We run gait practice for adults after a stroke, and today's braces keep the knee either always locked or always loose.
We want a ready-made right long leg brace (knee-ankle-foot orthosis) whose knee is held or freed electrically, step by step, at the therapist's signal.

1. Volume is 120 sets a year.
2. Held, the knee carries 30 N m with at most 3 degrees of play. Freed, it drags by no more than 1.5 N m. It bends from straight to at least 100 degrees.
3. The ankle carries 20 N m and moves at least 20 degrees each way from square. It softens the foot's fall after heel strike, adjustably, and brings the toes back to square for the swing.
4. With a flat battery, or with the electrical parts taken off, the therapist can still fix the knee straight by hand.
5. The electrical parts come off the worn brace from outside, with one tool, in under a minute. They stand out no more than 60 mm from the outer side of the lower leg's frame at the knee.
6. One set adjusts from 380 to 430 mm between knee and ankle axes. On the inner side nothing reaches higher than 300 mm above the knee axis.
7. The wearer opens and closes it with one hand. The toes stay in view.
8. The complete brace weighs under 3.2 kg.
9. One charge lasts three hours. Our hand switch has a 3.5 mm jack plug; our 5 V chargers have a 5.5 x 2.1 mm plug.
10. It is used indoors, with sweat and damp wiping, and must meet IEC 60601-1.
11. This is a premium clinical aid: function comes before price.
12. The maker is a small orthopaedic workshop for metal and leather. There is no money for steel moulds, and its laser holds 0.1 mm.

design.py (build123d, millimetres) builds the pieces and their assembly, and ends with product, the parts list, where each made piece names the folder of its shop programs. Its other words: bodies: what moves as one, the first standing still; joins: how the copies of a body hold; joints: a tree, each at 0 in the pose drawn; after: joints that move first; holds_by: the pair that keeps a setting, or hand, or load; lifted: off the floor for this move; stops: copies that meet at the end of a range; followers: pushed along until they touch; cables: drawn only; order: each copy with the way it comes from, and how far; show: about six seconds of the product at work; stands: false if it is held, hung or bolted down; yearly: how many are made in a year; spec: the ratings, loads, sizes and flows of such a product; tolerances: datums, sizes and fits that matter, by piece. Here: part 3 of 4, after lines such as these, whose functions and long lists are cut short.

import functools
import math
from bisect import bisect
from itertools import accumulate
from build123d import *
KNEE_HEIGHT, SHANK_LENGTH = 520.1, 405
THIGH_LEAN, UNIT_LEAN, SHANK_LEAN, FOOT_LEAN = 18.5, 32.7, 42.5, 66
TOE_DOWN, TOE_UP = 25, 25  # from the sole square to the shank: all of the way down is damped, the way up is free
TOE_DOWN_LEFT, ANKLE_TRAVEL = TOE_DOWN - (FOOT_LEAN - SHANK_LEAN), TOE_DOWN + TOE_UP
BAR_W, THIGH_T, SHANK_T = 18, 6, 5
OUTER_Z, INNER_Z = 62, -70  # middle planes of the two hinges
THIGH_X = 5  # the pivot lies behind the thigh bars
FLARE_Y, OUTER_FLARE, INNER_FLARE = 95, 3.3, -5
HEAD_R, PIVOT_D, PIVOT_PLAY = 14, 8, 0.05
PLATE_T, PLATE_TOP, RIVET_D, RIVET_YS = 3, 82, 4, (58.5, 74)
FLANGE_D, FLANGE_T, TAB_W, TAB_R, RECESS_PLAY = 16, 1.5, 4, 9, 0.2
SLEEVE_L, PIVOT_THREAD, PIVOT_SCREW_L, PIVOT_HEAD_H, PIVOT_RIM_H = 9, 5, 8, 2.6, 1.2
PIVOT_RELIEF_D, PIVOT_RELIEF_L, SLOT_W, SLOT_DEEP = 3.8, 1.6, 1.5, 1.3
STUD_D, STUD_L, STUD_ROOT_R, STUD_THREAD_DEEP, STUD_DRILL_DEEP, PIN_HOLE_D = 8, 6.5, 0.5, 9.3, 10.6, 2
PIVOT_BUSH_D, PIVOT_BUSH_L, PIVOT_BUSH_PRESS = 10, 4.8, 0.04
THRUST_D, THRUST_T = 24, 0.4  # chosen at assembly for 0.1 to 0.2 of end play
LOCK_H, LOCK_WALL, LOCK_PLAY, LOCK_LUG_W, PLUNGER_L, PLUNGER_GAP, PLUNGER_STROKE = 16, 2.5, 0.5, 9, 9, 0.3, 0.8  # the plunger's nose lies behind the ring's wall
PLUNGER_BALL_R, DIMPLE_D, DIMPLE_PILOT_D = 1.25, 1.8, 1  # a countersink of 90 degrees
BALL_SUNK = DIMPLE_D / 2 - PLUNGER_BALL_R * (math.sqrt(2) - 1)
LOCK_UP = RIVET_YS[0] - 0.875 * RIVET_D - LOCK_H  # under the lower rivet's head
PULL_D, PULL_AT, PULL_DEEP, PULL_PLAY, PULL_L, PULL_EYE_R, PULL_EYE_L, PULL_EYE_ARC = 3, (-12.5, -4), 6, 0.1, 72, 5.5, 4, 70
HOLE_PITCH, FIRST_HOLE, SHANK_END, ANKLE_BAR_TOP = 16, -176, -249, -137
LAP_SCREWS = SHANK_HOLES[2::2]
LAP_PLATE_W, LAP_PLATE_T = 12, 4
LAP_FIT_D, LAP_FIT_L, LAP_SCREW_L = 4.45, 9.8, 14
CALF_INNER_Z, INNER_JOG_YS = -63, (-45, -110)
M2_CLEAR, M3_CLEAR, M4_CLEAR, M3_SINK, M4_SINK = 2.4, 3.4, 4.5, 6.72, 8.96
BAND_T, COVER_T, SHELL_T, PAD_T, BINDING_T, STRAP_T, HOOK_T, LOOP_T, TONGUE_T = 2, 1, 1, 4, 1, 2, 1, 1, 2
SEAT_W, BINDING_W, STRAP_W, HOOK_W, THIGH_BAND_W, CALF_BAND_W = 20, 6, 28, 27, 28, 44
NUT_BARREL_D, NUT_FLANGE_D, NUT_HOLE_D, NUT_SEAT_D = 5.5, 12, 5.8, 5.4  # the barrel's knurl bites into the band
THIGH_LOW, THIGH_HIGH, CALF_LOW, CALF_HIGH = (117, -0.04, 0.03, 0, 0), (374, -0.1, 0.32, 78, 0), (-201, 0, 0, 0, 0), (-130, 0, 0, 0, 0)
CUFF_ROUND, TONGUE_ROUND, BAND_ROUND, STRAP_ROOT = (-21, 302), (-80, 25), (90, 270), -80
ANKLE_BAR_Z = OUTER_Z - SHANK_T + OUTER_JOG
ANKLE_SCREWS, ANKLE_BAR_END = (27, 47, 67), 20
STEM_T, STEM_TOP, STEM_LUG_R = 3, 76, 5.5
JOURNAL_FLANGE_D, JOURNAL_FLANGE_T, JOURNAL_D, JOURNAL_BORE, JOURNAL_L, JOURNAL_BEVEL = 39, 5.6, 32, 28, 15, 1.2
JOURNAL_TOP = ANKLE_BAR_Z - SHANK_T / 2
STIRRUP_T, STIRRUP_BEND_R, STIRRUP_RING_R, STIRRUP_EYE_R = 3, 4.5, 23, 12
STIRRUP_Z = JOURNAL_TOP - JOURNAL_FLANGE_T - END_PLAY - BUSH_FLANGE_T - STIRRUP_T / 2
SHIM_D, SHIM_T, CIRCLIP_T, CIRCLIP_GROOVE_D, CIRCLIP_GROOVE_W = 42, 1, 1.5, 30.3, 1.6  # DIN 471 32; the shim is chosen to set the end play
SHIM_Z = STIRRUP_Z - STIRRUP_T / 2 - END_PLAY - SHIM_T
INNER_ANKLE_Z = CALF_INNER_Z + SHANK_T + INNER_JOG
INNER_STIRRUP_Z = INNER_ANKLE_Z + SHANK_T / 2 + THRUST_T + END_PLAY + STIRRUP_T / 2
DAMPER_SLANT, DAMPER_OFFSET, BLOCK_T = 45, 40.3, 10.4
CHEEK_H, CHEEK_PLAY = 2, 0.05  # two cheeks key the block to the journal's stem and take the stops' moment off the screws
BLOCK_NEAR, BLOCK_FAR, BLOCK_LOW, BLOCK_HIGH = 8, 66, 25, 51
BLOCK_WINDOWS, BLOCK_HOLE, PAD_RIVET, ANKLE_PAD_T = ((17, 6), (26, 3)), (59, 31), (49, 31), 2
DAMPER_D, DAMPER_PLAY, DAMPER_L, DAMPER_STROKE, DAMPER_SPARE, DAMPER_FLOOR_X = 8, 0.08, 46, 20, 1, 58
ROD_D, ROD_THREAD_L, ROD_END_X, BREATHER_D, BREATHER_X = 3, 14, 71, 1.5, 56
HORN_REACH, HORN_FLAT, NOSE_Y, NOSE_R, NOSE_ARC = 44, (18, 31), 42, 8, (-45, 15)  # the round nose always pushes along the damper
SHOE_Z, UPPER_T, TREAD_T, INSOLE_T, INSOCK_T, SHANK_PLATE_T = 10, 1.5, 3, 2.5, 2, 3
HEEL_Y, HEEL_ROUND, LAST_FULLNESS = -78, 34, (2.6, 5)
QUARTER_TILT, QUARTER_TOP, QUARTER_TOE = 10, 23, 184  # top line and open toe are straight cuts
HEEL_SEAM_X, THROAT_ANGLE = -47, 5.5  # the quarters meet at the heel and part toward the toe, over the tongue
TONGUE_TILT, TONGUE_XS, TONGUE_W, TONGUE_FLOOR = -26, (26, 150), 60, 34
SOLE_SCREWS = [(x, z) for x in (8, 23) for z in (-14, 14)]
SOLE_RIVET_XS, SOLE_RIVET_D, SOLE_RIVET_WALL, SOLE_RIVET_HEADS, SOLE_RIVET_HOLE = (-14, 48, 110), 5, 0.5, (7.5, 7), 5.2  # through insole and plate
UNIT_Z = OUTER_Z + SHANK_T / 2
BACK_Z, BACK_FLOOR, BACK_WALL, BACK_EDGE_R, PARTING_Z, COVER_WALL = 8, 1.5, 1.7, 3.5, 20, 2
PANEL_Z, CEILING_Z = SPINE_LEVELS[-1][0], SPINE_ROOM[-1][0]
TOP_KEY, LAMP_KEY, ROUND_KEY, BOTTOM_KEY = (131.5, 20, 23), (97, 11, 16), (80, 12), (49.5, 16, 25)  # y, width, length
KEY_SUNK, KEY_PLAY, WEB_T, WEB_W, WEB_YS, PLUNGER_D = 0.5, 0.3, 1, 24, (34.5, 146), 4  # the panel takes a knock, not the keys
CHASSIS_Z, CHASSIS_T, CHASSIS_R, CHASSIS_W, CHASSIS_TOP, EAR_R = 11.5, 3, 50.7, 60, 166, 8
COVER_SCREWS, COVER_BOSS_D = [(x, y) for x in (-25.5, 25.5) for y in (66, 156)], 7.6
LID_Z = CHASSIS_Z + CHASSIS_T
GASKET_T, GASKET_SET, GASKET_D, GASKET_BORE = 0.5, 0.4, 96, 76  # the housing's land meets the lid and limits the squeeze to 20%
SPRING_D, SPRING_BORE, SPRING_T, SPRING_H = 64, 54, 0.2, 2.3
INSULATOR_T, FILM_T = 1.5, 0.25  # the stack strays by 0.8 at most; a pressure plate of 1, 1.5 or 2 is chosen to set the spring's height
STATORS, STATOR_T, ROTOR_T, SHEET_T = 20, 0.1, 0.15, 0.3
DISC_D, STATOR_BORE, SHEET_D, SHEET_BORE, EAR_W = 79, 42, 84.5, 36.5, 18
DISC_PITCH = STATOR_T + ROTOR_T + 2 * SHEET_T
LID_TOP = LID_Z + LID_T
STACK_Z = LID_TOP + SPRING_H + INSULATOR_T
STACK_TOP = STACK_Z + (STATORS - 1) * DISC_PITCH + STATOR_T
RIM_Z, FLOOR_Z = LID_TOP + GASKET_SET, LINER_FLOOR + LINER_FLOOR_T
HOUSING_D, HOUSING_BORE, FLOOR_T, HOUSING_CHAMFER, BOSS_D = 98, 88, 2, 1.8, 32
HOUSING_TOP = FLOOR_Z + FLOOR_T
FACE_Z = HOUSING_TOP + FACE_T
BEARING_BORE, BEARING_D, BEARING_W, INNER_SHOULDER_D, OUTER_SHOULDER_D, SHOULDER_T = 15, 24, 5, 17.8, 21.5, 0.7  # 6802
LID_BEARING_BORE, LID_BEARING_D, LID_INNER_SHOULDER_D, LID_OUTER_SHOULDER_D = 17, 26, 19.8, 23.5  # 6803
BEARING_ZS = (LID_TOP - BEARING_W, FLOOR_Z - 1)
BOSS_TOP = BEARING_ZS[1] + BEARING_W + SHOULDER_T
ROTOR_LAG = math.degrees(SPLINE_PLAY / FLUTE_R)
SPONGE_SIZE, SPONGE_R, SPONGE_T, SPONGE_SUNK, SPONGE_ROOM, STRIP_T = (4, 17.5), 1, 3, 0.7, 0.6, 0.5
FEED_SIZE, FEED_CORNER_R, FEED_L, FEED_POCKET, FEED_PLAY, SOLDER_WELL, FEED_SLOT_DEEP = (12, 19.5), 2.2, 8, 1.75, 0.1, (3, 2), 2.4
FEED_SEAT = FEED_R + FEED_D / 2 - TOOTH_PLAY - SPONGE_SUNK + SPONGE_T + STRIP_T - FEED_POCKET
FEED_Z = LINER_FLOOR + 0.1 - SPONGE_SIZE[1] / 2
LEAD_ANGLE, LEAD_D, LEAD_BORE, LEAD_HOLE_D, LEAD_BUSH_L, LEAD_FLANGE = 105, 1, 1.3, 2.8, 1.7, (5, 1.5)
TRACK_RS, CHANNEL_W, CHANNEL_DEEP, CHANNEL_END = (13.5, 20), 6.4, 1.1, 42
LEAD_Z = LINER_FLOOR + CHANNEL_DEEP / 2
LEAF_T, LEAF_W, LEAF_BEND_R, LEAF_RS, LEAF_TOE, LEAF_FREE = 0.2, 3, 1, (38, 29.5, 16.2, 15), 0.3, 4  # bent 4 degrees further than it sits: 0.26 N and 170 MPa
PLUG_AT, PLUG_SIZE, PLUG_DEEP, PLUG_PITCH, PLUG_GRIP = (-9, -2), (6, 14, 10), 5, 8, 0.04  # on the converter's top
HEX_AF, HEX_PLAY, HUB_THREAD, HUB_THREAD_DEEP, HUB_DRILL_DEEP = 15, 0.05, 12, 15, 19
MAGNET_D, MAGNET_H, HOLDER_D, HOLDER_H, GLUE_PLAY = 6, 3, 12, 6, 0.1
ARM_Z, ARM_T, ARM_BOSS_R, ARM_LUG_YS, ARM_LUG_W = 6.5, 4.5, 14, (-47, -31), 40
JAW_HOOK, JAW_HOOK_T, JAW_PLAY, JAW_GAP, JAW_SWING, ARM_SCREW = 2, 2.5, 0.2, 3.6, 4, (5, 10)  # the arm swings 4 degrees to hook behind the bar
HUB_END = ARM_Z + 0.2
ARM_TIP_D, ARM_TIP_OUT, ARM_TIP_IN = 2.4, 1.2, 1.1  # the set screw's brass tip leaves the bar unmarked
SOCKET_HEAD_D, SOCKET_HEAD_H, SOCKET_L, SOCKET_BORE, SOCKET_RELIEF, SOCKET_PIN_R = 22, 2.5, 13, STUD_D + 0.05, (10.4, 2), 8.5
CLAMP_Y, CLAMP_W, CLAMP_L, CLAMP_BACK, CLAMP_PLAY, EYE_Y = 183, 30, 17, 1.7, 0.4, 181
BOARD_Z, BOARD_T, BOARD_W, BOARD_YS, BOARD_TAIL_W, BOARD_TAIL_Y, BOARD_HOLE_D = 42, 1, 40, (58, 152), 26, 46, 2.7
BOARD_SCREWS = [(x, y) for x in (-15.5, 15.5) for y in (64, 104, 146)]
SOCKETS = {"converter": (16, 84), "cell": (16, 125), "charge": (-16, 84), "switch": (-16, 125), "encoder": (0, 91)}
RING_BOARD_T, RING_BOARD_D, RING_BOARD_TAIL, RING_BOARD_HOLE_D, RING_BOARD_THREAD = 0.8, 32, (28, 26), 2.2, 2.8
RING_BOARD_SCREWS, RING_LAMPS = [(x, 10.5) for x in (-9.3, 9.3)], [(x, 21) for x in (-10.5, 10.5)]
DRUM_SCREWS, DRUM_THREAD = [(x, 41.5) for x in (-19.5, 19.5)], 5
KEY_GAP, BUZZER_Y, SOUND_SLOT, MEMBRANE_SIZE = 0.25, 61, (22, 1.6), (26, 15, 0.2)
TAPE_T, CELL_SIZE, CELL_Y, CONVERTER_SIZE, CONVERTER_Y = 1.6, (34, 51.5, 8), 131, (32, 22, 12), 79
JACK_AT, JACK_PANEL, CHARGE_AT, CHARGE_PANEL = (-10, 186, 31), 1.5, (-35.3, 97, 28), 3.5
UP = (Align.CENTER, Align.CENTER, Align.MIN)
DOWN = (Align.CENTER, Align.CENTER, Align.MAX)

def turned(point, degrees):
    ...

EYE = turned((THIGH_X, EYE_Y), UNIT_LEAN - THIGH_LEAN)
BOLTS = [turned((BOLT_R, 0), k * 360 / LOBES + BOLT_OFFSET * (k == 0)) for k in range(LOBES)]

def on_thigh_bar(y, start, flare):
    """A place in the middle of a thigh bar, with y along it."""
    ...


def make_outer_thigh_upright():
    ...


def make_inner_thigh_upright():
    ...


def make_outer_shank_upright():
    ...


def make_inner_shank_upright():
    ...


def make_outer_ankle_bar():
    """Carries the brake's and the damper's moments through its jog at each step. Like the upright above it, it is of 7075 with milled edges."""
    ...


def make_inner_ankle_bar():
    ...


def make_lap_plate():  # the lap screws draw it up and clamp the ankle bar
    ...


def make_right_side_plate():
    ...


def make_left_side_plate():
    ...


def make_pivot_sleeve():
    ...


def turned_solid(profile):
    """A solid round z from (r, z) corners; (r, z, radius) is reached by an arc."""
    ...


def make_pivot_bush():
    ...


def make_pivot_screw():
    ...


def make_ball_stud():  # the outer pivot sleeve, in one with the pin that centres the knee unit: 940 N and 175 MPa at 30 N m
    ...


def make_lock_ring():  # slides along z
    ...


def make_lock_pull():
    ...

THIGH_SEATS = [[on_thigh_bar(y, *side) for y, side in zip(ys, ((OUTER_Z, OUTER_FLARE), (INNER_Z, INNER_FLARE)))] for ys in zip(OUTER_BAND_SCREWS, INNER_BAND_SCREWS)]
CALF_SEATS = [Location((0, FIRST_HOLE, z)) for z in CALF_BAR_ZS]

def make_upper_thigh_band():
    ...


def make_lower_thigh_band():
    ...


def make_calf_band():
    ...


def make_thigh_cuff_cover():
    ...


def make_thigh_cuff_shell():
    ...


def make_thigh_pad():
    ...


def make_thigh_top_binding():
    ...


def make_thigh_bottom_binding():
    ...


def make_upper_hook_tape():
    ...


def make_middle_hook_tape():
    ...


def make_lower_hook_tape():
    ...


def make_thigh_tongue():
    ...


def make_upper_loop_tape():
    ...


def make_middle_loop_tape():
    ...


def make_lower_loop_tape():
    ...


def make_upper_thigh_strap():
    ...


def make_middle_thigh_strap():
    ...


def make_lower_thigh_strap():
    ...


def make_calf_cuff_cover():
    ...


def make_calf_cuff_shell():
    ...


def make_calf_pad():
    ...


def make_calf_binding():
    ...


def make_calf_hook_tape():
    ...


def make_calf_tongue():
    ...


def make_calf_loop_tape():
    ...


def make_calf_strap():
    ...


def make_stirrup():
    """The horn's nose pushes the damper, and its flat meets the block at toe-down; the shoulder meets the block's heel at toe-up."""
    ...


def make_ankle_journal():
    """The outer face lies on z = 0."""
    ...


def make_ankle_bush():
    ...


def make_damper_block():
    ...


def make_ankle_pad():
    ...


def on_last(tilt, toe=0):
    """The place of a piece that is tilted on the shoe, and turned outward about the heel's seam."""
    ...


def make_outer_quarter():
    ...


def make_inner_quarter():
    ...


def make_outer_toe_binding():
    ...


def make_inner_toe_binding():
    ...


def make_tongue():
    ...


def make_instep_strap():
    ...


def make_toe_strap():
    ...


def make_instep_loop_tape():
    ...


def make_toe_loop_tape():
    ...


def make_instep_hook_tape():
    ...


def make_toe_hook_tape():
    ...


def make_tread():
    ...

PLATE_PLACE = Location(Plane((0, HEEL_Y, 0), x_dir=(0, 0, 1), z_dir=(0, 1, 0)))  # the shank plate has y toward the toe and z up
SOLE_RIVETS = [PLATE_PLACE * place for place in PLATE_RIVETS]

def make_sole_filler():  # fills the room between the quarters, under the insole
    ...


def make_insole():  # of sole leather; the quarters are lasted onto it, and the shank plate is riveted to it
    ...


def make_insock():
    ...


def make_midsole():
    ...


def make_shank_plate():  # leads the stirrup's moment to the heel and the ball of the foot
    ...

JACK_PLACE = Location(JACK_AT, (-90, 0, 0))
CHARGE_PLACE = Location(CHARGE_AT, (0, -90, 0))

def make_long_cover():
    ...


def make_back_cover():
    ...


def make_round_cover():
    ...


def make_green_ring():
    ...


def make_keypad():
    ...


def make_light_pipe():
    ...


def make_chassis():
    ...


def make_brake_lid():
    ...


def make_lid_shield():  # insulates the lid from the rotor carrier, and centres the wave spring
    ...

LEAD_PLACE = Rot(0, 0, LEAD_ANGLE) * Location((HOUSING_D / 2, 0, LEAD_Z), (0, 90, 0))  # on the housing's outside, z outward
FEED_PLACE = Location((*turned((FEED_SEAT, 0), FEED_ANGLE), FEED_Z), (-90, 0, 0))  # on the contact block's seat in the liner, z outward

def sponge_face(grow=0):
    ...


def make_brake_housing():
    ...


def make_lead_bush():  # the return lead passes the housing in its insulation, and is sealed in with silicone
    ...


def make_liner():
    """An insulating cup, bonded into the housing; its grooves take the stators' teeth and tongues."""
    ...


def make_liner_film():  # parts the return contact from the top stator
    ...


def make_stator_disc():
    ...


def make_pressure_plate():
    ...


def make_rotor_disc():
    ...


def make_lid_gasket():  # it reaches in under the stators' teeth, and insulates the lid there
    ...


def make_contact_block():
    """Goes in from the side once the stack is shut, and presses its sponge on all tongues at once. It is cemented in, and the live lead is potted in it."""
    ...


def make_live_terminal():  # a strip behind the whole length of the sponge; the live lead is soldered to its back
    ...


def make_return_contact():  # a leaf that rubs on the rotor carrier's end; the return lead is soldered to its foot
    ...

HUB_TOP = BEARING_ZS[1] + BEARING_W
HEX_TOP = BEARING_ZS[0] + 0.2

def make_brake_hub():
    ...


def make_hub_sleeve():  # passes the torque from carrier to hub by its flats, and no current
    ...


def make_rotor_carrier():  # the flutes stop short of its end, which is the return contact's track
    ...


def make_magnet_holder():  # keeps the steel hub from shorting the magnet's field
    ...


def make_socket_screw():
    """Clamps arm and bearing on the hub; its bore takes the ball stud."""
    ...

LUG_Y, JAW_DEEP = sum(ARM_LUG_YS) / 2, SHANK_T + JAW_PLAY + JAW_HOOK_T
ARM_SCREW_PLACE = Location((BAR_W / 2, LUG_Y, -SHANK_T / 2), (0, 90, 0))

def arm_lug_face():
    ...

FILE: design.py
def arm_face():
    with BuildSketch() as face:
        Circle(ARM_BOSS_R)
        Polygon((-ARM_BOSS_R, 0), (-ARM_LUG_W / 2, ARM_LUG_YS[1]), (-ARM_LUG_W / 2, LUG_Y), (ARM_LUG_W / 2, LUG_Y), (ARM_LUG_W / 2, ARM_LUG_YS[1]), (ARM_BOSS_R, 0), align=None)
        add(arm_lug_face())
    return face.sketch


def make_output_arm():
    """Its fork takes the 18 x 5 shank bar: the rear jaw hooks behind the bar and bears the stance load, a set screw from the front holds it there."""
    with BuildPart() as arm:
        with BuildSketch(Plane.XY.offset(ARM_Z)):
            add(arm_face())
        extrude(amount=ARM_T)
        with Locations((0, 0, ARM_Z)):
            Cylinder(LID_INNER_SHOULDER_D / 2, BEARING_ZS[0] - ARM_Z, align=UP)  # bears on the inner ring
        with BuildSketch():
            RegularPolygon(HEX_AF / 2, 6, major_radius=False)
        extrude(amount=HEX_TOP, mode=Mode.SUBTRACT)
        with BuildSketch(Plane.XY.offset(ARM_Z)):
            add(arm_lug_face())
        extrude(amount=-ARM_Z - JAW_DEEP)
        with Locations((BAR_W / 2 + JAW_GAP, LUG_Y)):
            Box(BAR_W + JAW_GAP, ARM_LUG_W, SHANK_T + JAW_PLAY, align=(Align.MAX, Align.CENTER, Align.MAX), mode=Mode.SUBTRACT)
            Box(BAR_W + JAW_GAP - JAW_HOOK, ARM_LUG_W, JAW_DEEP, align=(Align.MAX, Align.CENTER, Align.MAX), mode=Mode.SUBTRACT)
        with Locations(ARM_SCREW_PLACE):
            Cylinder(ARM_SCREW[0] / 2, ARM_LUG_W, align=UP, mode=Mode.SUBTRACT)  # M5
    return arm.part


CLAMP_PLACE = on_thigh_bar(CLAMP_Y, OUTER_Z, OUTER_FLARE)
CLAMP_SEAT = CLAMP_PLACE.inverse() * Location((THIGH_X, EYE_Y, UNIT_Z + CHASSIS_Z))  # square to the knee's axis
CLAMP_FLOOR = -(THIGH_T + CLAMP_PLAY) / 2 - CLAMP_BACK


def make_thigh_clamp():
    with BuildPart() as clamp:
        with BuildSketch(Plane.XY.offset(CLAMP_FLOOR)):
            RectangleRounded(CLAMP_W, CLAMP_L, 4)
        extrude(amount=20)
        Box(BAR_W + CLAMP_PLAY, 2 * CLAMP_L, THIGH_T + CLAMP_PLAY, mode=Mode.SUBTRACT)  # for the 18 x 6 thigh bar
        with Locations(CLAMP_SEAT):
            Box(60, 60, 20, align=UP, mode=Mode.SUBTRACT)
            Cylinder(2, 8, align=DOWN, mode=Mode.SUBTRACT)  # M4
        with Locations(Rotation(0, -90, 0)):
            Cylinder(2, CLAMP_W, align=UP, mode=Mode.SUBTRACT)  # M4, for the set screw
    return clamp.part


def make_control_board():
    with BuildPart() as board:
        with BuildSketch() as face:
            with Locations((0, sum(BOARD_YS) / 2)):
                Rectangle(BOARD_W, BOARD_YS[1] - BOARD_YS[0])
            with Locations((0, BOARD_TAIL_Y)):
                Rectangle(BOARD_TAIL_W, 30, align=(Align.CENTER, Align.MIN))
            fillet(face.vertices(), 2)
            with Locations(*BOARD_SCREWS):
                Circle(BOARD_HOLE_D / 2, mode=Mode.SUBTRACT)
        extrude(amount=BOARD_T)
    return board.part


def make_encoder_board():
    with BuildPart() as board:
        with BuildSketch() as face:
            Circle(RING_BOARD_D / 2)
            Rectangle(*RING_BOARD_TAIL, align=(Align.CENTER, Align.MIN))
            fillet([v for v in face.vertices() if v.Y > 1], 2)
            with Locations(*RING_BOARD_SCREWS):
                Circle(RING_BOARD_HOLE_D / 2, mode=Mode.SUBTRACT)
        extrude(amount=RING_BOARD_T)
    return board.part


def foam_tape(size):
    with BuildPart() as tape:
        with BuildSketch():
            RectangleRounded(size[0] + 1, size[1] + 1, 1.5)
        extrude(amount=TAPE_T)
    return tape.part


def make_cell_pad():
    return foam_tape(CELL_SIZE)


def make_converter_pad():
    return foam_tape(CONVERTER_SIZE)


# ======== Bought parts


def plain_ring(outside, bore, high):
    with BuildPart() as ring:
        Cylinder(outside / 2, high, align=UP)
        if bore:
            Hole(bore / 2)
    return ring.part


def screw(d, length, head, key, key_deep, sides=6):
    """head: the profile from the shank out and up to the axis."""
    with BuildPart() as piece:
        add(turned_solid([(0, -length), (0.39 * d, -length), (d / 2, 0.12 * d - length), *head]))
        with BuildSketch(Plane.XY.offset(head[-1][1])):
            if sides:
                RegularPolygon(key / 2, sides, major_radius=False)
            else:
                Rectangle(key, key / 4)
                Rectangle(key / 4, key)
        extrude(amount=-key_deep, mode=Mode.SUBTRACT)
    return piece.part


def button_screw(d, length):  # ISO 7380
    return screw(d, length, [(d / 2, 0), (0.95 * d, 0), (0.95 * d, 0.08 * d), (0.39 * d, 0.55 * d, -d), (0, 0.55 * d)], 0.64 * d, 0.33 * d)


def make_lap_screw():  # a button screw with a shoulder that fits the reamed length holes
    d, r = 4, LAP_FIT_D / 2
    return screw(d, LAP_SCREW_L, [(d / 2, -LAP_FIT_L), (r, -LAP_FIT_L), (r, 0), (0.95 * d, 0), (0.95 * d, 0.08 * d), (0.39 * d, 0.55 * d, -d), (0, 0.55 * d)], 0.64 * d, 0.33 * d)


def countersunk_screw(d, length):  # ISO 10642
    return screw(d, length, [(d / 2, -0.62 * d), (1.12 * d, 0), (0, 0)], 0.66 * d, 0.4 * d)


def pan_screw(d, length, head_d, head_h):  # ISO 7045, ISO 7049
    return screw(d, length, [(d / 2, 0), (head_d / 2, 0), (head_d / 2, 0.45 * head_h), (0.3 * head_d, head_h, -head_h), (0, head_h)], d, 0.6 * head_h, 0)


def set_screw(d, length):  # ISO 4026
    return screw(d, length, [(d / 2, 0), (0, 0)], d / 2, 0.55 * d)


def rivet(grip):
    r, head, high = RIVET_D / 2, 0.875 * RIVET_D, 0.6 * RIVET_D
    dome = (head**2 + high**2) / (2 * high)
    return turned_solid([(0, -grip - high), (head, -grip, -dome), (r, -grip), (r, 0), (head, 0), (0, high, -dome)])


def make_sole_rivet():  # DIN 7340, as set
    r, wall, grip, (flange, roll) = SOLE_RIVET_D / 2, SOLE_RIVET_WALL, INSOLE_T + UPPER_T + SHANK_PLATE_T, SOLE_RIVET_HEADS
    return turned_solid([(r - wall, -grip - wall), (roll / 2, -grip - wall), (roll / 2, -grip), (r, -grip), (r, 0), (flange / 2, 0), (flange / 2, wall), (r - wall, wall)])


def make_insert():
    return turned_solid([(1.5, -4), (2, -4), (2, 0), (1.5, 0)])


def make_cuff_nut():
    barrel = SHELL_T + COVER_T + BAND_T - 0.2
    return turned_solid([(2, -1), (NUT_FLANGE_D / 2, -1), (NUT_FLANGE_D / 2, 0), (NUT_BARREL_D / 2, 0), (NUT_BARREL_D / 2, barrel), (2, barrel)])


def make_plunger_body():
    with BuildPart() as body:
        add(turned_solid([(0, -PLUNGER_L), (1.7, -PLUNGER_L), (2, 0.3 - PLUNGER_L), (2, -0.3), (1.7, 0), (1.23, 0), (1.23, -0.15), (1.3, -0.15), (1.3, -5.5), (0, -5.5)]))
        with Locations((0, 0, -PLUNGER_L)):
            Box(8, 0.6, 1.4, mode=Mode.SUBTRACT)
    return body.part


def make_plunger_ball():
    with BuildPart() as ball:
        with Locations((0, 0, PLUNGER_STROKE - PLUNGER_BALL_R)):
            Sphere(PLUNGER_BALL_R)
    return ball.part


def make_circlip():
    inner, lug, across = CIRCLIP_GROOVE_D / 2, 5.2, 4.85
    with BuildPart() as ring:
        with BuildSketch() as face:
            with Locations((0, 0.72)):
                Circle(inner + 2.88)
            with Locations((-across, -0.6 * inner), (across, -0.6 * inner)):
                Rectangle(5, inner + lug, align=(Align.CENTER, Align.MAX))
            Circle(inner + lug, mode=Mode.INTERSECT)
            Circle(inner, mode=Mode.SUBTRACT)
            Rectangle(4.7, inner + 2 * lug, align=(Align.CENTER, Align.MAX), mode=Mode.SUBTRACT)
            fillet(face.vertices(), 0.54)
            with Locations((-across, -17.18), (across, -17.18)):
                Circle(1.25, mode=Mode.SUBTRACT)
        extrude(amount=CIRCLIP_T)
    return ring.part


# The cylinder's flat end lies on the horn's nose, and stands so far out of the block
DAMPER_OUT = BLOCK_NEAR - NOSE_R - turned((BLOCK_NEAR - NOSE_R, NOSE_Y), TOE_DOWN_LEFT)[0]
PISTON_R, PISTON_L, GLAND_L = 2.8, 4, 8
PISTON_Z = DAMPER_L - GLAND_L - (DAMPER_STROKE - DAMPER_SPARE) - PISTON_L
ROD_END = ROD_END_X - BLOCK_NEAR


def make_damper_cylinder():
    r, gland, room = DAMPER_D / 2, ROD_D / 2 + 0.02, (PISTON_Z - DAMPER_SPARE, DAMPER_L - GLAND_L)
    return turned_solid([(0, 0), (r - 0.3, 0), (r, 0.3), (r, DAMPER_L - 0.6), (r - 0.6, DAMPER_L), (gland, DAMPER_L), (gland, room[1]), (PISTON_R + 0.02, room[1]), (PISTON_R + 0.02, room[0]), (0, room[0])])


def make_damper_rod():
    with BuildPart() as rod:
        add(turned_solid([(0, PISTON_Z), (PISTON_R, PISTON_Z), (PISTON_R, PISTON_Z + PISTON_L), (ROD_D / 2, PISTON_Z + PISTON_L), (ROD_D / 2, ROD_END), (0, ROD_END)]))
        with Locations((0, 0, ROD_END)):
            Box(2 * ROD_D, 0.6, 2, mode=Mode.SUBTRACT)
    return rod.part


def make_arm_set_screw():
    d, length = ARM_SCREW
    with BuildPart() as piece:
        with Locations((0, 0, ARM_TIP_OUT)):
            Cylinder(d / 2, length - ARM_TIP_OUT, align=UP)
        chamfer(piece.edges().filter_by(GeomType.CIRCLE), 0.48)
        Cylinder(ARM_TIP_D / 2, ARM_TIP_OUT + ARM_TIP_IN, align=UP, mode=Mode.SUBTRACT)
        with BuildSketch(Plane.XY.offset(length)):
            RegularPolygon(d / 4, 6, major_radius=False)
        extrude(amount=-0.6 * d, mode=Mode.SUBTRACT)
    return piece.part


def make_arm_set_screw_tip():
    with BuildPart() as tip:
        Cylinder(ARM_TIP_D / 2, ARM_TIP_OUT + ARM_TIP_IN, align=UP)
        chamfer(tip.edges().sort_by(Axis.Z)[0], 0.08 * ARM_TIP_D)
    return tip.part


def make_stator_contact():
    with BuildPart() as sponge:
        extrude(sponge_face(), amount=SPONGE_T)
    return sponge.part


def make_sound_membrane():
    with BuildPart() as membrane:
        with BuildSketch():
            RectangleRounded(*MEMBRANE_SIZE[:2], 2)
        extrude(amount=MEMBRANE_SIZE[2])
    return membrane.part


def make_wave_spring():
    wave = (SPRING_H - SPRING_T) / 2
    rims = [Edge.make_spline([(*turned((d / 2, 0), a), wave + wave * math.cos(math.radians(3 * a))) for a in range(0, 360, 10)], periodic=True) for d in (SPRING_BORE, SPRING_D)]
    with BuildPart() as spring:
        extrude(Face.make_surface_from_curves(*rims), amount=SPRING_T, dir=(0, 0, 1))
    return spring.part


def potted(size, edge):
    with BuildPart() as unit:
        Box(*size, align=UP)
        fillet(unit.edges().filter_by(Axis.Y), edge)
    return unit.part


def make_converter():
    with BuildPart() as unit:
        add(potted(CONVERTER_SIZE, 0.8))
        with Locations((*PLUG_AT, CONVERTER_SIZE[2] - PLUG_DEEP)):
            add(make_brake_plug(PLUG_GRIP), mode=Mode.SUBTRACT)
    return unit.part


def make_brake_plug(less=0):
    with BuildPart() as plug:
        Box(PLUG_SIZE[0] - less, PLUG_SIZE[1] - less, PLUG_SIZE[2], align=UP)
        chamfer(plug.edges().filter_by(Axis.Z).group_by(Axis.Y)[0], 0.7)  # its key
    return plug.part


def make_jack():
    with BuildPart() as jack:
        with Locations((0, -0.75, 0)):
            Box(9, 10.5, 10, align=DOWN)
        Cylinder(3, 4.5, align=UP)
        with Locations((-2.8, 3.6, -10), (2.8, 3.6, -10), (0, -5.4, -10)):
            Box(1.2, 0.3, 3.5, align=DOWN)
        with Locations((0, 0, 4.5)):
            Cylinder(1.8, 14, align=DOWN, mode=Mode.SUBTRACT)
    return jack.part


def make_charge_socket():
    return turned_solid([(0, -13), (3.25, -13), (3.25, -8), (4, -8), (4, 0), (5, 0), (5, 2), (2.85, 2), (2.85, -7), (1, -7), (1, 0.5), (0, 0.5)])


def thin_nut(d, flats, high):
    with BuildPart() as nut:
        with BuildSketch():
            RegularPolygon(flats / 2, 6, major_radius=False)
            Circle(d / 2, mode=Mode.SUBTRACT)
        extrude(amount=high)
    return nut.part

# ======== Places


def link(at, lean):
    return Pos(at) * Rot(90, 0, 0) * Rot(0, 0, -lean)


KNEE = (0, 0, KNEE_HEIGHT)
THIGH, SHANK = link(KNEE, THIGH_LEAN), link(KNEE, SHANK_LEAN)
UNIT, HUB = link(KNEE, UNIT_LEAN) * Pos(0, 0, UNIT_Z), SHANK * Pos(0, 0, UNIT_Z)
ANKLE = SHANK * Pos(0, -SHANK_LENGTH, 0)
FOOT = link(ANKLE.position, FOOT_LEAN)
SHOE = FOOT * Pos(0, 0, SHOE_Z)
BLOCK = ANKLE * Pos(0, 0, JOURNAL_TOP - STEM_T - BLOCK_T / 2) * Rot(0, 0, DAMPER_SLANT)
DAMPER = BLOCK * Pos(BLOCK_NEAR, DAMPER_OFFSET, 0) * Rot(0, 90, 0)
CONVERTER = UNIT * Pos(0, CONVERTER_Y, LID_Z + TAPE_T)
ON_HOOKS = Pos(HOOK_T, 0, HOOK_T / math.tan(math.radians(-STRAP_ROOT)))  # a strap rises from its root onto the hook tape
FLIP = Rot(0, 180, 0)
HINGES = [Pos(0, 0, OUTER_Z), Pos(0, 0, INNER_Z) * FLIP]  # z away from the leg
FORK = THIGH_T / 2 + PLATE_T
LOCKS = [THIGH * Pos(THIGH_X, LOCK_UP, z) * Rot(-90, 0, 0) for z in (OUTER_Z, INNER_Z)]
PLUNGERS = [lock * Pos(-BAR_W / 2 - PLUNGER_GAP, 0, LOCK_H / 2) * Rot(0, 90, 0) for lock in LOCKS]
BALL_IN = PLUNGER_STROKE - PLUNGER_GAP - BALL_SUNK
BUSHED_EYES = [SHANK * Pos(0, 0, OUTER_Z), SHANK * Pos(0, 0, INNER_Z), ANKLE * Pos(0, 0, INNER_ANKLE_Z)]
INNER_PIVOT = FOOT * Pos(0, 0, INNER_STIRRUP_Z + STIRRUP_T / 2) * FLIP
CUFF_SEATS = [(frame * seat * turn, thick) for frame, seats, thick in ((THIGH, THIGH_SEATS[0], THIGH_T), (THIGH, THIGH_SEATS[1], THIGH_T), (SHANK, CALF_SEATS, SHANK_T)) for seat, turn in zip(seats, (Rot(), FLIP))]
LAPS = [SHANK * Pos(0, 0, z) * turn * Pos(0, 0, SHANK_T / 2) for z, turn in ((OUTER_Z, Rot()), (CALF_INNER_Z, FLIP))]  # the uprights' outer faces
SHEET_ZS = [STACK_Z + k * DISC_PITCH + STATOR_T + over for k in range(STATORS - 1) for over in (0, SHEET_T + ROTOR_T)]

if __name__ == "__main__":
    sleeve, pivot_screw, thrust = make_pivot_sleeve(), make_pivot_screw(), plain_ring(THRUST_D, PIVOT_D + 0.2, THRUST_T)
    right_plate, left_plate, plate_rivet, lock_ring = make_right_side_plate(), make_left_side_plate(), rivet(2 * FORK), make_lock_ring()
    plunger_body, plunger_ball, cuff_nut = make_plunger_body(), make_plunger_ball(), make_cuff_nut()
    bar_screw, long_screw, sole_screw, sole_rivet = button_screw(4, 10), button_screw(4, 16), countersunk_screw(3, 6), make_sole_rivet()
    stator, rotor, sheet = make_stator_disc(), make_rotor_disc(), plain_ring(SHEET_D, SHEET_BORE, SHEET_T)
    lap_screw, calf_screw, lap_plate, calf_binding = make_lap_screw(), countersunk_screw(4, 14), make_lap_plate(), make_calf_binding()
    lid_screw, cover_screw, insert = countersunk_screw(3, 12), button_screw(3, 10), make_insert()
    small_screw, board_screw, pivot_bush = pan_screw(2, 3, 4, 1.6), pan_screw(2.2, 6.5, 4.2, 1.8), make_pivot_bush()
    assembly = Compound(children=[
        THIGH * make_outer_thigh_upright(),  # Outer thigh upright-1
        THIGH * make_inner_thigh_upright(),  # Inner thigh upright-1
        *[THIGH * Pos(0, 0, z + THIGH_T / 2) * right_plate for z in (OUTER_Z, INNER_Z)],  # Right side plate
        *[THIGH * Pos(0, 0, z - THIGH_T / 2) * left_plate for z in (OUTER_Z, INNER_Z)],  # Left side plate
        *[THIGH * Pos(THIGH_X, y, z + FORK) * plate_rivet for z in (OUTER_Z, INNER_Z) for y in RIVET_YS],  # Plate rivet
        *[place * lock_ring for place in LOCKS],  # Lock ring
        LOCKS[0] * Pos(*PULL_AT, LOCK_H - PULL_DEEP) * make_lock_pull(),  # Lock pull-1
        *[place * plunger_body for place in PLUNGERS],  # Plunger body
        *[place * Pos(0, 0, -BALL_IN) * plunger_ball for place in PLUNGERS],  # Plunger ball
        THIGH * HINGES[0] * Pos(0, 0, SLEEVE_L / 2) * FLIP * make_ball_stud(),  # Ball stud-1
        THIGH * HINGES[1] * Pos(0, 0, -SLEEVE_L / 2) * sleeve,  # Pivot sleeve-1
        INNER_PIVOT * sleeve,  # Pivot sleeve-2
        THIGH * HINGES[0] * Pos(0, 0, -SLEEVE_L / 2) * FLIP * pivot_screw,  # Pivot screw-1
        THIGH * HINGES[1] * Pos(0, 0, SLEEVE_L / 2) * pivot_screw,  # Pivot screw-2
        INNER_PIVOT * Pos(0, 0, SLEEVE_L) * pivot_screw,  # Pivot screw-3
        *[THIGH * hinge * Pos(0, 0, z) * thrust for hinge in HINGES for z in (-THIGH_T / 2, THIGH_T / 2 - THRUST_T)],  # Thrust washer
        *[INNER_PIVOT * Pos(0, 0, z) * thrust for z in (STIRRUP_T, SLEEVE_L - THRUST_T)],  # Thrust washer
        SHANK * Pos(0, 0, OUTER_Z - SHANK_T / 2) * make_outer_shank_upright(),  # Outer shank upright-1
        SHANK * make_inner_shank_upright(),  # Inner shank upright-1
        SHANK * make_outer_ankle_bar(),  # Outer ankle bar-1
        SHANK * make_inner_ankle_bar(),  # Inner ankle bar-1
        *[eye * Pos(0, 0, -PIVOT_BUSH_L / 2) * pivot_bush for eye in BUSHED_EYES],  # Pivot bush
        *[lap * Pos(0, y, 0) * lap_screw for lap in LAPS for y in LAP_SCREWS],  # Lap screw
        *[lap * Pos(0, sum(LAP_SCREWS) / 2, -2 * SHANK_T - LAP_PLATE_T) * lap_plate for lap in LAPS],  # Lap plate
        THIGH * make_upper_thigh_band(),  # Upper thigh band-1
        THIGH * make_lower_thigh_band(),  # Lower thigh band-1
        SHANK * make_calf_band(),  # Calf band-1
        *[seat * Pos(0, 0, thick / 2) * bar_screw for seat, thick in CUFF_SEATS[:4]],  # Band screw
        *[lap * Pos(0, FIRST_HOLE, 0) * calf_screw for lap in LAPS],  # Calf band screw
        *[seat * Pos(0, 0, -thick / 2 - BAND_T - COVER_T - SHELL_T) * cuff_nut for seat, thick in CUFF_SEATS],  # Cuff nut
        THIGH * make_thigh_cuff_cover(),  # Thigh cuff cover-1
        THIGH * make_thigh_cuff_shell(),  # Thigh cuff shell-1
        THIGH * make_thigh_pad(),  # Thigh pad-1
        THIGH * make_thigh_top_binding(),  # Thigh top binding-1
        THIGH * make_thigh_bottom_binding(),  # Thigh bottom binding-1
        THIGH * make_upper_hook_tape(),  # Upper hook tape-1
        THIGH * make_middle_hook_tape(),  # Middle hook tape-1
        THIGH * make_lower_hook_tape(),  # Lower hook tape-1
        THIGH * make_thigh_tongue(),  # Thigh tongue-1
        THIGH * ON_HOOKS * make_upper_loop_tape(),  # Upper loop tape-1
        THIGH * ON_HOOKS * make_middle_loop_tape(),  # Middle loop tape-1
        THIGH * ON_HOOKS * make_lower_loop_tape(),  # Lower loop tape-1
        THIGH * ON_HOOKS * make_upper_thigh_strap(),  # Upper thigh strap-1
        THIGH * ON_HOOKS * make_middle_thigh_strap(),  # Middle thigh strap-1
        THIGH * ON_HOOKS * make_lower_thigh_strap(),  # Lower thigh strap-1
        SHANK * make_calf_cuff_cover(),  # Calf cuff cover-1
        SHANK * make_calf_cuff_shell(),  # Calf cuff shell-1
        SHANK * make_calf_pad(),  # Calf pad-1
        *[SHANK * Pos(0, y, 0) * calf_binding for y in (0, CALF_LOW[0] + BINDING_W - CALF_HIGH[0])],  # Calf binding
        SHANK * make_calf_hook_tape(),  # Calf hook tape-1
        SHANK * make_calf_tongue(),  # Calf tongue-1
        SHANK * ON_HOOKS * make_calf_loop_tape(),  # Calf loop tape-1
        SHANK * ON_HOOKS * make_calf_strap(),  # Calf strap-1
        ANKLE * Pos(0, 0, JOURNAL_TOP) * make_ankle_journal(),  # Ankle journal-1
        ANKLE * Pos(0, ANKLE_SCREWS[0], ANKLE_BAR_Z + SHANK_T / 2) * bar_screw,  # Journal screw-1
        *[ANKLE * Pos(0, y, ANKLE_BAR_Z + SHANK_T / 2) * long_screw for y in ANKLE_SCREWS[1:]],  # Block screw
        FOOT * Pos(0, 0, STIRRUP_Z + STIRRUP_T / 2) * make_ankle_bush(),  # Ankle bush-1
        ANKLE * Pos(0, 0, SHIM_Z) * plain_ring(SHIM_D, JOURNAL_D + 0.1, SHIM_T),  # Ankle shim-1
        ANKLE * Pos(0, 0, SHIM_Z - CIRCLIP_GROOVE_W) * make_circlip(),  # Ankle circlip-1
        BLOCK * make_damper_block(),  # Damper block-1
        BLOCK * Pos(0, 0, -BLOCK_T / 2) * make_ankle_pad(),  # Ankle pad-1
        BLOCK * Pos(*PAD_RIVET, BLOCK_T / 2 + CHEEK_H) * rivet(14),  # Pad rivet-1
        DAMPER * Pos(0, 0, -DAMPER_OUT) * make_damper_cylinder(),  # Damper cylinder-1
        DAMPER * make_damper_rod(),  # Damper rod-1
        DAMPER * Pos(0, 0, BLOCK_FAR - BLOCK_NEAR) * thin_nut(ROD_D, 5.5, 2.4),  # Damper nut-1
        FOOT * make_stirrup(),  # Stirrup-1
        SHOE * PLATE_PLACE * make_shank_plate(),  # Shank plate-1
        *[SHOE * place * Pos(0, 0, UPPER_T + INSOLE_T) * sole_rivet for place in SOLE_RIVETS],  # Sole rivet
        *[SHOE * Pos(x, HEEL_Y, z) * Rot(-90, 0, 0) * sole_screw for x, z in SOLE_SCREWS],  # Sole screw
        SHOE * make_midsole(),  # Midsole-1
        SHOE * make_tread(),  # Tread-1
        SHOE * make_insole(),  # Insole-1
        SHOE * make_insock(),  # Insock-1
        SHOE * make_sole_filler(),  # Sole filler-1
        SHOE * on_last(QUARTER_TILT, THROAT_ANGLE) * make_outer_quarter(),  # Outer quarter-1
        SHOE * on_last(QUARTER_TILT, -THROAT_ANGLE) * make_inner_quarter(),  # Inner quarter-1
        SHOE * on_last(QUARTER_TILT, THROAT_ANGLE) * make_outer_toe_binding(),  # Outer toe binding-1
        SHOE * on_last(QUARTER_TILT, -THROAT_ANGLE) * make_inner_toe_binding(),  # Inner toe binding-1
        SHOE * on_last(TONGUE_TILT) * make_tongue(),  # Tongue-1
        SHOE * make_instep_hook_tape(),  # Instep hook tape-1
        SHOE * make_toe_hook_tape(),  # Toe hook tape-1
        SHOE * make_instep_loop_tape(),  # Instep loop tape-1
        SHOE * make_toe_loop_tape(),  # Toe loop tape-1
        SHOE * make_instep_strap(),  # Instep strap-1
        SHOE * make_toe_strap(),  # Toe strap-1
        THIGH * CLAMP_PLACE * make_thigh_clamp(),  # Thigh clamp-1
        THIGH * CLAMP_PLACE * Pos(-BAR_W / 2 - 6, 0, 0) * Rot(0, -90, 0) * set_screw(4, 6),  # Clamp set screw-1
        UNIT * Pos(*EYE, LID_Z) * button_screw(4, 8),  # Eye screw-1
        UNIT * Pos(0, 0, CHASSIS_Z) * make_chassis(),  # Chassis-1
        UNIT * make_brake_housing(),  # Brake housing-1
        UNIT * LEAD_PLACE * make_lead_bush(),  # Lead bush-1
        UNIT * FEED_PLACE * make_contact_block(),  # Contact block-1
        UNIT * FEED_PLACE * Pos(0, 0, FEED_POCKET - STRIP_T) * make_live_terminal(),  # Live terminal-1
        UNIT * FEED_PLACE * Pos(0, 0, FEED_POCKET - STRIP_T - SPONGE_T) * make_stator_contact(),  # Stator contact-1
        UNIT * make_brake_lid(),  # Brake lid-1
        UNIT * Pos(0, 0, (LID_TOP + RIM_Z - GASKET_T) / 2) * make_lid_gasket(),  # Lid gasket-1
        *[UNIT * Pos(x, y, CHASSIS_Z) * FLIP * lid_screw for x, y in BOLTS],  # Lid screw
        UNIT * Pos(0, 0, LID_TOP) * make_lid_shield(),  # Lid shield-1
        UNIT * Pos(0, 0, BEARING_ZS[0]) * plain_ring(LID_BEARING_D, 20.4, BEARING_W),  # Lid bearing outer ring-1
        HUB * Pos(0, 0, BEARING_ZS[0]) * plain_ring(19.9, LID_BEARING_BORE, BEARING_W),  # Lid bearing inner ring-1
        UNIT * Pos(0, 0, BEARING_ZS[1]) * plain_ring(BEARING_D, 18.4, BEARING_W),  # Bearing outer ring-1
        HUB * Pos(0, 0, BEARING_ZS[1]) * plain_ring(17.9, BEARING_BORE, BEARING_W),  # Bearing inner ring-1
        UNIT * make_liner(),  # Liner-1
        UNIT * Pos(0, 0, STACK_TOP) * make_liner_film(),  # Liner film-1
        UNIT * Pos(0, 0, STACK_Z - INSULATOR_T) * make_pressure_plate(),  # Pressure plate-1
        UNIT * Pos(0, 0, LID_TOP) * make_wave_spring(),  # Wave spring-1
        *[UNIT * Pos(0, 0, STACK_Z + k * DISC_PITCH) * stator for k in range(STATORS)],  # Stator disc
        *[UNIT * Pos(0, 0, z) * sheet for z in SHEET_ZS],  # Active sheet
        *[HUB * Pos(0, 0, z + SHEET_T) * Rot(0, 0, ROTOR_LAG) * rotor for z in SHEET_ZS[::2]],  # Rotor disc
        UNIT * Rot(0, 0, LEAD_ANGLE - 90) * make_return_contact(),  # Return contact-1
        HUB * make_brake_hub(),  # Brake hub-1
        HUB * make_hub_sleeve(),  # Hub sleeve-1
        HUB * make_rotor_carrier(),  # Rotor carrier-1
        HUB * Pos(0, 0, HUB_TOP - HOLDER_H) * make_magnet_holder(),  # Magnet holder-1
        HUB * Pos(0, 0, HUB_TOP - MAGNET_H) * plain_ring(MAGNET_D, 0, MAGNET_H),  # Encoder magnet-1
        HUB * make_output_arm(),  # Output arm-1
        HUB * Pos(0, 0, ARM_Z) * FLIP * make_socket_screw(),  # Socket screw-1
        HUB * ARM_SCREW_PLACE * make_arm_set_screw(),  # Arm set screw-1
        HUB * ARM_SCREW_PLACE * make_arm_set_screw_tip(),  # Arm set screw tip-1
        UNIT * make_back_cover(),  # Back cover-1
        UNIT * Pos(0, BUZZER_Y, BACK_Z + BACK_FLOOR) * make_sound_membrane(),  # Sound membrane-1
        UNIT * make_long_cover(),  # Long cover-1
        UNIT * make_round_cover(),  # Round cover-1
        UNIT * Pos(0, 0, HOUSING_TOP) * make_green_ring(),  # Green ring-1
        UNIT * make_keypad(),  # Keypad-1
        UNIT * Pos(0, LAMP_KEY[0], CEILING_Z - WEB_T) * make_light_pipe(),  # Light pipe-1
        *[UNIT * Pos(x, y, LID_Z) * FLIP * insert for x, y in COVER_SCREWS],  # Cover insert
        *[UNIT * Pos(x, y, BACK_Z + 1.8) * FLIP * cover_screw for x, y in COVER_SCREWS],  # Cover screw
        *[UNIT * Pos(x, y, FACE_Z) * pan_screw(2, 6, 4, 1.6) for x, y in DRUM_SCREWS],  # Round cover screw
        UNIT * Pos(0, 0, BOARD_Z) * make_control_board(),  # Control board-1
        *[UNIT * Pos(x, y, BOARD_Z) * FLIP * board_screw for x, y in BOARD_SCREWS],  # Board screw
        UNIT * Pos(0, 0, BOSS_TOP) * make_encoder_board(),  # Encoder board-1
        *[UNIT * Pos(x, y, BOSS_TOP + RING_BOARD_T) * small_screw for x, y in RING_BOARD_SCREWS],  # Encoder screw
        UNIT * Pos(0, CELL_Y, LID_Z) * make_cell_pad(),  # Cell pad-1
        UNIT * Pos(0, CELL_Y, LID_Z + TAPE_T) * potted(CELL_SIZE, 2),  # Battery-1
        UNIT * Pos(0, CONVERTER_Y, LID_Z) * make_converter_pad(),  # Converter pad-1
        CONVERTER * make_converter(),  # High-voltage converter-1
        CONVERTER * Pos(*PLUG_AT, CONVERTER_SIZE[2] - PLUG_DEEP) * make_brake_plug(),  # Brake plug-1
        UNIT * JACK_PLACE * make_jack(),  # Hand switch socket-1
        UNIT * JACK_PLACE * Pos(0, 0, JACK_PANEL) * thin_nut(6, 8, 1.8),  # Socket nut-1
        UNIT * CHARGE_PLACE * make_charge_socket(),  # Charging socket-1
        UNIT * CHARGE_PLACE * Pos(0, 0, -CHARGE_PANEL - 4) * thin_nut(8, 13, 4),  # Charging nut-1
    ])


# ======== Product


def at(frame, *point):
    return [round(v, 3) for v in (frame * Pos(*point)).position]


def way(frame, *direction):
    return [round(v, 5) for v in (frame * Pos(*direction)).position - frame.position]


def copies(name, *numbers):
    return [f"{name}-{n}" for n in numbers]


def made(material, finish, *names, **more):
    return {name: {"folder": name.lower().replace(" ", "_"), "material": material, "finish": finish, **more} for name in names}


def bought(what, *names, **more):
    return {name: {"bought": what, **more} for name in names}


def thread(male, d, pitch, start, end):
    return {"male": male, "d": d, "pitch": pitch, "from": [0, 0, start], "to": [0, 0, end]}


def hexagon_flats(across, place):
    return {"features": [{"at": [*turned((0, across / 2), 60 * k), ARM_Z + ARM_T / 2], "place": place} for k in range(6)]}


def reamed(ys, z):
    return {"features": [{"at": [0, y + M4_CLEAR / 2, z], "size": "H7"} for y in ys]}


def put(what, frame=None, *direction, travel=40, **more):
    step = {"put": [what] if isinstance(what, str) else what, **more}
    return {**step, "from": way(frame, *direction), "travel": travel} if frame else step


def lead(d, finish, *points):
    return {"d": d, "finish": finish, "through": [["thigh", at(UNIT, *p), way(UNIT, *v)] for p, v in points]}


def cores(socket, count, pitch, *points):
    """Single cores that run side by side and end on the pins of one of the control board's sockets."""
    (x, y), leads = SOCKETS[socket], []
    for k, colour in enumerate(("red", "black", "yellow", "white")[:count]):
        side = k - (count - 1) / 2
        run = [((p[0] + 1.2 * side * (not v[0]), p[1] + 1.2 * side * abs(v[0]), p[2]), v) for p, v in points]
        leads.append(lead(1.1, f"{colour} pvc", *run, ((x, y + pitch * side, PLUG_Z), Z), ((x, y + pitch * side, BOARD_Z), Z)))
    return leads


X, Y, Z, NX, NY, NZ = (1, 0, 0), (0, 1, 0), (0, 0, 1), (-1, 0, 0), (0, -1, 0), (0, 0, -1)
NAVY, CHARCOAL, BLACK, WHITE = "#0f2234 plastic", "#2c2d31 anodised aluminium", "#0c0c0e plastic", "#eeeff2 paint"
ALUMINIUM, STAINLESS = "aluminium 6061-T6", "stainless steel 304"
PLUNGER = "ball plunger M4 x 9, slot, steel, 4 to 9 N"
DAMPER_UNIT = "adjustable oil damper, gas-charged, cylinder 8 with hardened end, rod 3 with M3, stroke 20, to 500 N, pushes out with 35 N"
ACTIVE_SHEET = "electro-attractive sheet, bare, die-cut ring 84.5 x 36.5 x 0.3 +-0.015, shear 10 kPa at 600 V, friction under 0.5 without voltage"
CONVERTER_UNIT = "potted isolated converter module 3.7 V to 600 V, floating output, 2 MOPP to IEC 60601-1, 0.5 W, limited to 0.5 mA, with sealed output socket, discharge switch and isolated monitor"
TIPPED_SCREW = "set screw with brass tip M5 x 10, socket 2.5"
THIGH_STRAPS = [f"{n} thigh strap-1" for n in ("Upper", "Middle", "Lower")]
THIGH_HOOKS = [f"{n} hook tape-1" for n in ("Upper", "Middle", "Lower")]
THIGH_LOOPS = [f"{n} loop tape-1" for n in ("Upper", "Middle", "Lower")]
SIDES, SQUARE = ((1, "outer"), (2, "inner")), TOE_DOWN_LEFT - TOE_DOWN
PLUG_Z, CELL_END, CONVERTER_Z = BOARD_Z - 6, CELL_Y + CELL_SIZE[1] / 2, LID_Z + TAPE_T + CONVERTER_SIZE[2] / 2
LIVE_POLE, RETURN_POLE = [(PLUG_AT[0], CONVERTER_Y + PLUG_AT[1] + side * PLUG_PITCH / 2, LID_Z + TAPE_T + CONVERTER_SIZE[2] - PLUG_DEEP + PLUG_SIZE[2]) for side in (-1, 1)]
LIVE_WAY = [((0, FEED_SEAT + out, FEED_Z), NY) for out in (FEED_L + 2, FEED_POCKET)]
RETURN_WAY = [((*turned((r, 0), LEAD_ANGLE), LEAD_Z), (*turned((-1, 0), LEAD_ANGLE), 0)) for r in (HOUSING_D / 2 + 4, CHANNEL_END, LEAF_RS[0])]


def bushed(bar, n):
    return {"group": bar.lower(), "steps": [put(f"{bar}-1"), put(f"Pivot bush-{n}", SHANK, *Z, travel=15)]}


def leg_side(n, name, sleeve, flare):
    """One upright with its knee hinge: all is stacked on the sleeve, and riveted last."""
    washers = copies("Thrust washer", *((2, 1), (3, 4))[n - 1])
    return {"group": f"{name.lower()} side", "steps": [
        put(f"Right side plate-{n}"), put(sleeve, THIGH, *Z), put(washers[0], THIGH, *NZ),
        bushed(f"{name} shank upright", n), put(f"@{name.lower()} shank upright", THIGH, *NZ), put(washers[1], THIGH, *NZ),
        put(f"{name} thigh upright-1", THIGH, *NZ), put(f"Left side plate-{n}", THIGH, *NZ), put(f"Pivot screw-{n}", THIGH, *NZ),
        put(f"Lock ring-{n}", path=[way(THIGH, 0, 48, 0), way(THIGH * Rot(flare, 0, 0), 0, 320, 0)]),
        put(copies("Plate rivet", 2 * n - 1, 2 * n), THIGH, *Z),
        put([f"Plunger body-{n}", f"Plunger ball-{n}"], THIGH, *NX, travel=15),
    ]}


def stack_steps():
    """Stators, with their sheets bonded on beforehand, go in by turns with the rotors."""
    steps = []
    for k in range(STATORS, 0, -1):
        sheets = [put(f"Active sheet-{n}", UNIT, *side) for n, side in ((2 * k - 2, NZ), (2 * k - 1, Z)) if 0 < n <= len(SHEET_ZS)]
        steps += [{"group": f"stator {k}", "steps": [put(f"Stator disc-{k}"), *sheets]}, put(f"@stator {k}", UNIT, *NZ)]
        steps += [put(f"Rotor disc-{k - 1}", UNIT, *NZ)] * (k > 1)
    return steps


product = {
    "name": "Knee-ankle-foot orthosis with switched knee brake",
    "yearly": 120,
    "pieces": {
        **made(ALUMINIUM, CHARCOAL, "Outer thigh upright", "Inner thigh upright", "Inner shank upright", "Inner ankle bar"),
        **made("aluminium 5052-H32", "#2b2b2e anodised aluminium", "Upper thigh band", "Lower thigh band", "Calf band"),
        **made(STAINLESS, "stainless steel", "Right side plate", "Left side plate", "Lap plate"),
        **made("stainless steel 303", "stainless steel", "Lock ring"),
        **made(STAINLESS, "blackened steel", "Lock pull"),
        **made("stainless steel 303", "stainless steel", "Pivot sleeve", threads=[thread(False, PIVOT_THREAD, 0.8, -FLANGE_T, SLEEVE_L)]),
        **made("stainless steel 303", "stainless steel", "Pivot screw", threads=[thread(True, PIVOT_THREAD, 0.8, -PIVOT_SCREW_L, -PIVOT_RELIEF_L)]),
        **made("stainless steel 420", "stainless steel", "Ball stud", threads=[thread(False, PIVOT_THREAD, 0.8, SLEEVE_L - STUD_THREAD_DEEP, SLEEVE_L)]),
        **made("phosphor bronze", "phosphor bronze", "Pivot bush"),
        **made("leather", NAVY, "Thigh cuff cover", "Thigh top binding", "Thigh bottom binding", "Upper thigh strap", "Middle thigh strap", "Lower thigh strap", "Calf cuff cover", "Calf binding", "Calf strap", "Instep strap", "Toe strap"),
        **made("leather", "#10141f plastic", "Outer quarter", "Inner quarter", "Outer toe binding", "Inner toe binding", "Tongue", "Thigh tongue", "Calf tongue"),
        **made("PP", "#d8d8d2 plastic", "Thigh cuff shell", "Calf cuff shell", flexible=True),
        **made("foam", BLACK, "Thigh pad", "Calf pad", "Insock", "Cell pad", "Converter pad"),  # the last two are double-sided foam tape
        **made("foam", "#1a1a1c plastic", "Midsole"),
        **made("fabric", BLACK, "Upper hook tape", "Middle hook tape", "Lower hook tape", "Calf hook tape", "Instep hook tape", "Toe hook tape"),
        **made("fabric", BLACK, "Upper loop tape", "Middle loop tape", "Lower loop tape", "Calf loop tape", "Instep loop tape", "Toe loop tape"),
        **made("cork", "cork", "Sole filler"),
        **made("leather", "#8a6a4a plastic", "Insole"),
        **made("rubber", "black rubber", "Tread", "Ankle pad"),
        **made("silicone", "#b5482e plastic", "Lid gasket"),
        **made("stainless steel 420", "blackened steel", "Stirrup"),
        **made("stainless steel 420", "stainless steel", "Shank plate"),
        **made("aluminium 7075-T6", "#55575c anodised aluminium", "Ankle journal"),
        **made("acetal (POM)", BLACK, "Ankle bush"),
        **made(ALUMINIUM, "aluminium", "Damper block", "Brake lid", "Magnet holder"),
        **made(ALUMINIUM, "#5d7690 anodised aluminium", "Thigh clamp", "Chassis"),
        **made(ALUMINIUM, "#111113 anodised aluminium", "Brake housing"),
        **made("aluminium 7075-T6", CHARCOAL, "Outer shank upright", "Outer ankle bar", "Output arm"),
        **made("stainless spring steel 301", "stainless steel", "Stator disc", "Rotor disc"),
        **made("acetal (POM)", "white plastic", "Pressure plate"),
        **made("PET", "white plastic", "Liner film", "Lid shield"),
        **made("phenolic laminate", "#6b4226 plastic", "Lead bush"),
        **made("PBT-GF30", BLACK, "Liner", "Hub sleeve", "Contact block"),
        **made("phosphor bronze", "phosphor bronze", "Return contact", flexible=True),
        **made("alloy steel 42CrMo4", "nickel", "Brake hub", threads=[thread(False, HUB_THREAD, 1, HUB_END, HUB_END + HUB_THREAD_DEEP)]),
        **made("alloy steel 42CrMo4", "nickel", "Rotor carrier"),
        **made("brass C260", "brass", "Live terminal"),
        **made("brass C360", "brass", "Socket screw", threads=[thread(True, HUB_THREAD, 1, -SOCKET_L, -SOCKET_RELIEF[1])]),
        **made("PA12", WHITE, "Long cover", "Round cover", "Back cover"),
        **made("PC", "#14c058 plastic", "Green ring"),
        **made("silicone", "#4a86d4 plastic", "Keypad"),
        **made("acrylic", "white plastic", "Light pipe"),
        **made("FR4", "green", "Control board", "Encoder board"),
        **bought("RIVET 4x12", "Plate rivet", finish="stainless steel"),
        **bought("RIVET 4x14", "Pad rivet", finish="stainless steel"),

        **bought("hollow rivet DIN 7340 A 5 x 0.5, as set on a grip of 7", "Sole rivet", material="zinc steel", finish="zinc steel", grams=0.68, set=True),
        **bought(PLUNGER, "Plunger body", material="mild steel", finish="blackened steel", grams=0.67, threads=[thread(True, 4, 0.7, -PLUNGER_L, 0)]),
        **bought(PLUNGER, "Plunger ball", material="hardened steel", finish="hardened steel", grams=0.06),
        **bought("ptfe washer 8.2 x 24 x 0.4", "Thrust washer", material="PTFE", finish="white plastic", grams=0.35),
        **bought("ISO7380 M4x10", "Band screw", finish="blackened steel"),
        **bought("ISO7380 M4x10", "Journal screw", finish="stainless steel"),
        **bought("fitted screw to drawing, button head, socket 2.5, shoulder 4.45 +-0.01 x 9.8, thread M4 x 4.2", "Lap screw", material="stainless steel", finish="stainless steel", grams=2.08, threads=[thread(True, 4, 0.7, -LAP_SCREW_L, -LAP_FIT_L)]),
        **bought("ISO10642 M4x14", "Calf band screw", finish="stainless steel"),
        **bought("ISO7380 M4x16", "Block screw", finish="stainless steel"),
        **bought("ISO7380 M4x8", "Eye screw", finish="stainless steel"),
        **bought("ISO7380 M3x10", "Cover screw", finish="stainless steel"),
        **bought("ISO10642 M3x6", "Sole screw", finish="stainless steel"),
        **bought("ISO10642 M3x12", "Lid screw", finish="stainless steel"),
        **bought("ISO4026 M4x6", "Clamp set screw"),
        **bought(TIPPED_SCREW, "Arm set screw", material="steel 45H", finish="blackened steel", grams=0.92, threads=[thread(True, ARM_SCREW[0], 0.8, ARM_TIP_OUT, ARM_SCREW[1])]),
        **bought(TIPPED_SCREW, "Arm set screw tip", material="brass", finish="brass", grams=0.088),
        **bought("ISO4032 M3", "Damper nut"),
        **bought("ISO7045 M2x6", "Round cover screw"),
        **bought("ISO7045 M2x3", "Encoder screw"),
        **bought("TAPPING 2.2x6.5", "Board screw"),
        **bought("INSERT M3x4", "Cover insert"),
        **bought("BEARING 6802", "Bearing outer ring", "Bearing inner ring"),
        **bought("BEARING 6803", "Lid bearing outer ring", "Lid bearing inner ring"),
        **bought("MAGNET 6x3", "Encoder magnet"),  # magnetised across its diameter
        **bought("flat-head sleeve nut M4 x 4, head 12, knurled barrel", "Cuff nut", material="stainless steel", finish="stainless steel", grams=1.1, threads=[thread(False, 4, 0.7, -1, 3.8)]),
        **bought("shim ring DIN 988 32 x 42 x 1", "Ankle shim", material="stainless steel", finish="stainless steel", grams=4.5),
        **bought("shaft circlip DIN 471 32 x 1.5, groove 30.3 x 1.6", "Ankle circlip", material="spring steel", finish="blackened spring steel", grams=3.5),
        **bought(DAMPER_UNIT, "Damper cylinder", material="hardened steel", finish="blackened steel", grams=14),
        **bought(DAMPER_UNIT, "Damper rod", material="hardened steel", finish="chrome", grams=3.2, threads=[thread(True, ROD_D, 0.5, ROD_END - ROD_THREAD_L, ROD_END)]),
        **bought(ACTIVE_SHEET, "Active sheet", material="silicone, particle-filled", finish="#8a6a4a plastic", grams=1.78),
        **bought("conductive silicone sponge pad, die-cut 17.5 x 4 x 3", "Stator contact", material="silicone foam, carbon-filled", finish="black rubber", grams=0.14),
        **bought("self-adhesive acoustic vent membrane 26 x 15 x 0.2, IP67", "Sound membrane", material="expanded PTFE", finish="white plastic", grams=0.05),
        **bought("keyed two-pole high-voltage plug, sealed IP67, pitch 8, with leads for 5 kV", "Brake plug", material="PA6", finish="white plastic", grams=1.1),
        **bought("wave spring washer 64 x 54 x 0.2, free height 3.6, 2 N", "Wave spring", material="spring steel", finish="bright steel", grams=1.5, flexible=True),
        **bought("lithium polymer pouch cell 803450, 3.7 V, 1.5 Ah, with protection board and thermistor", "Battery", material="foil pouch, lithium polymer", finish="silver foil", grams=28),
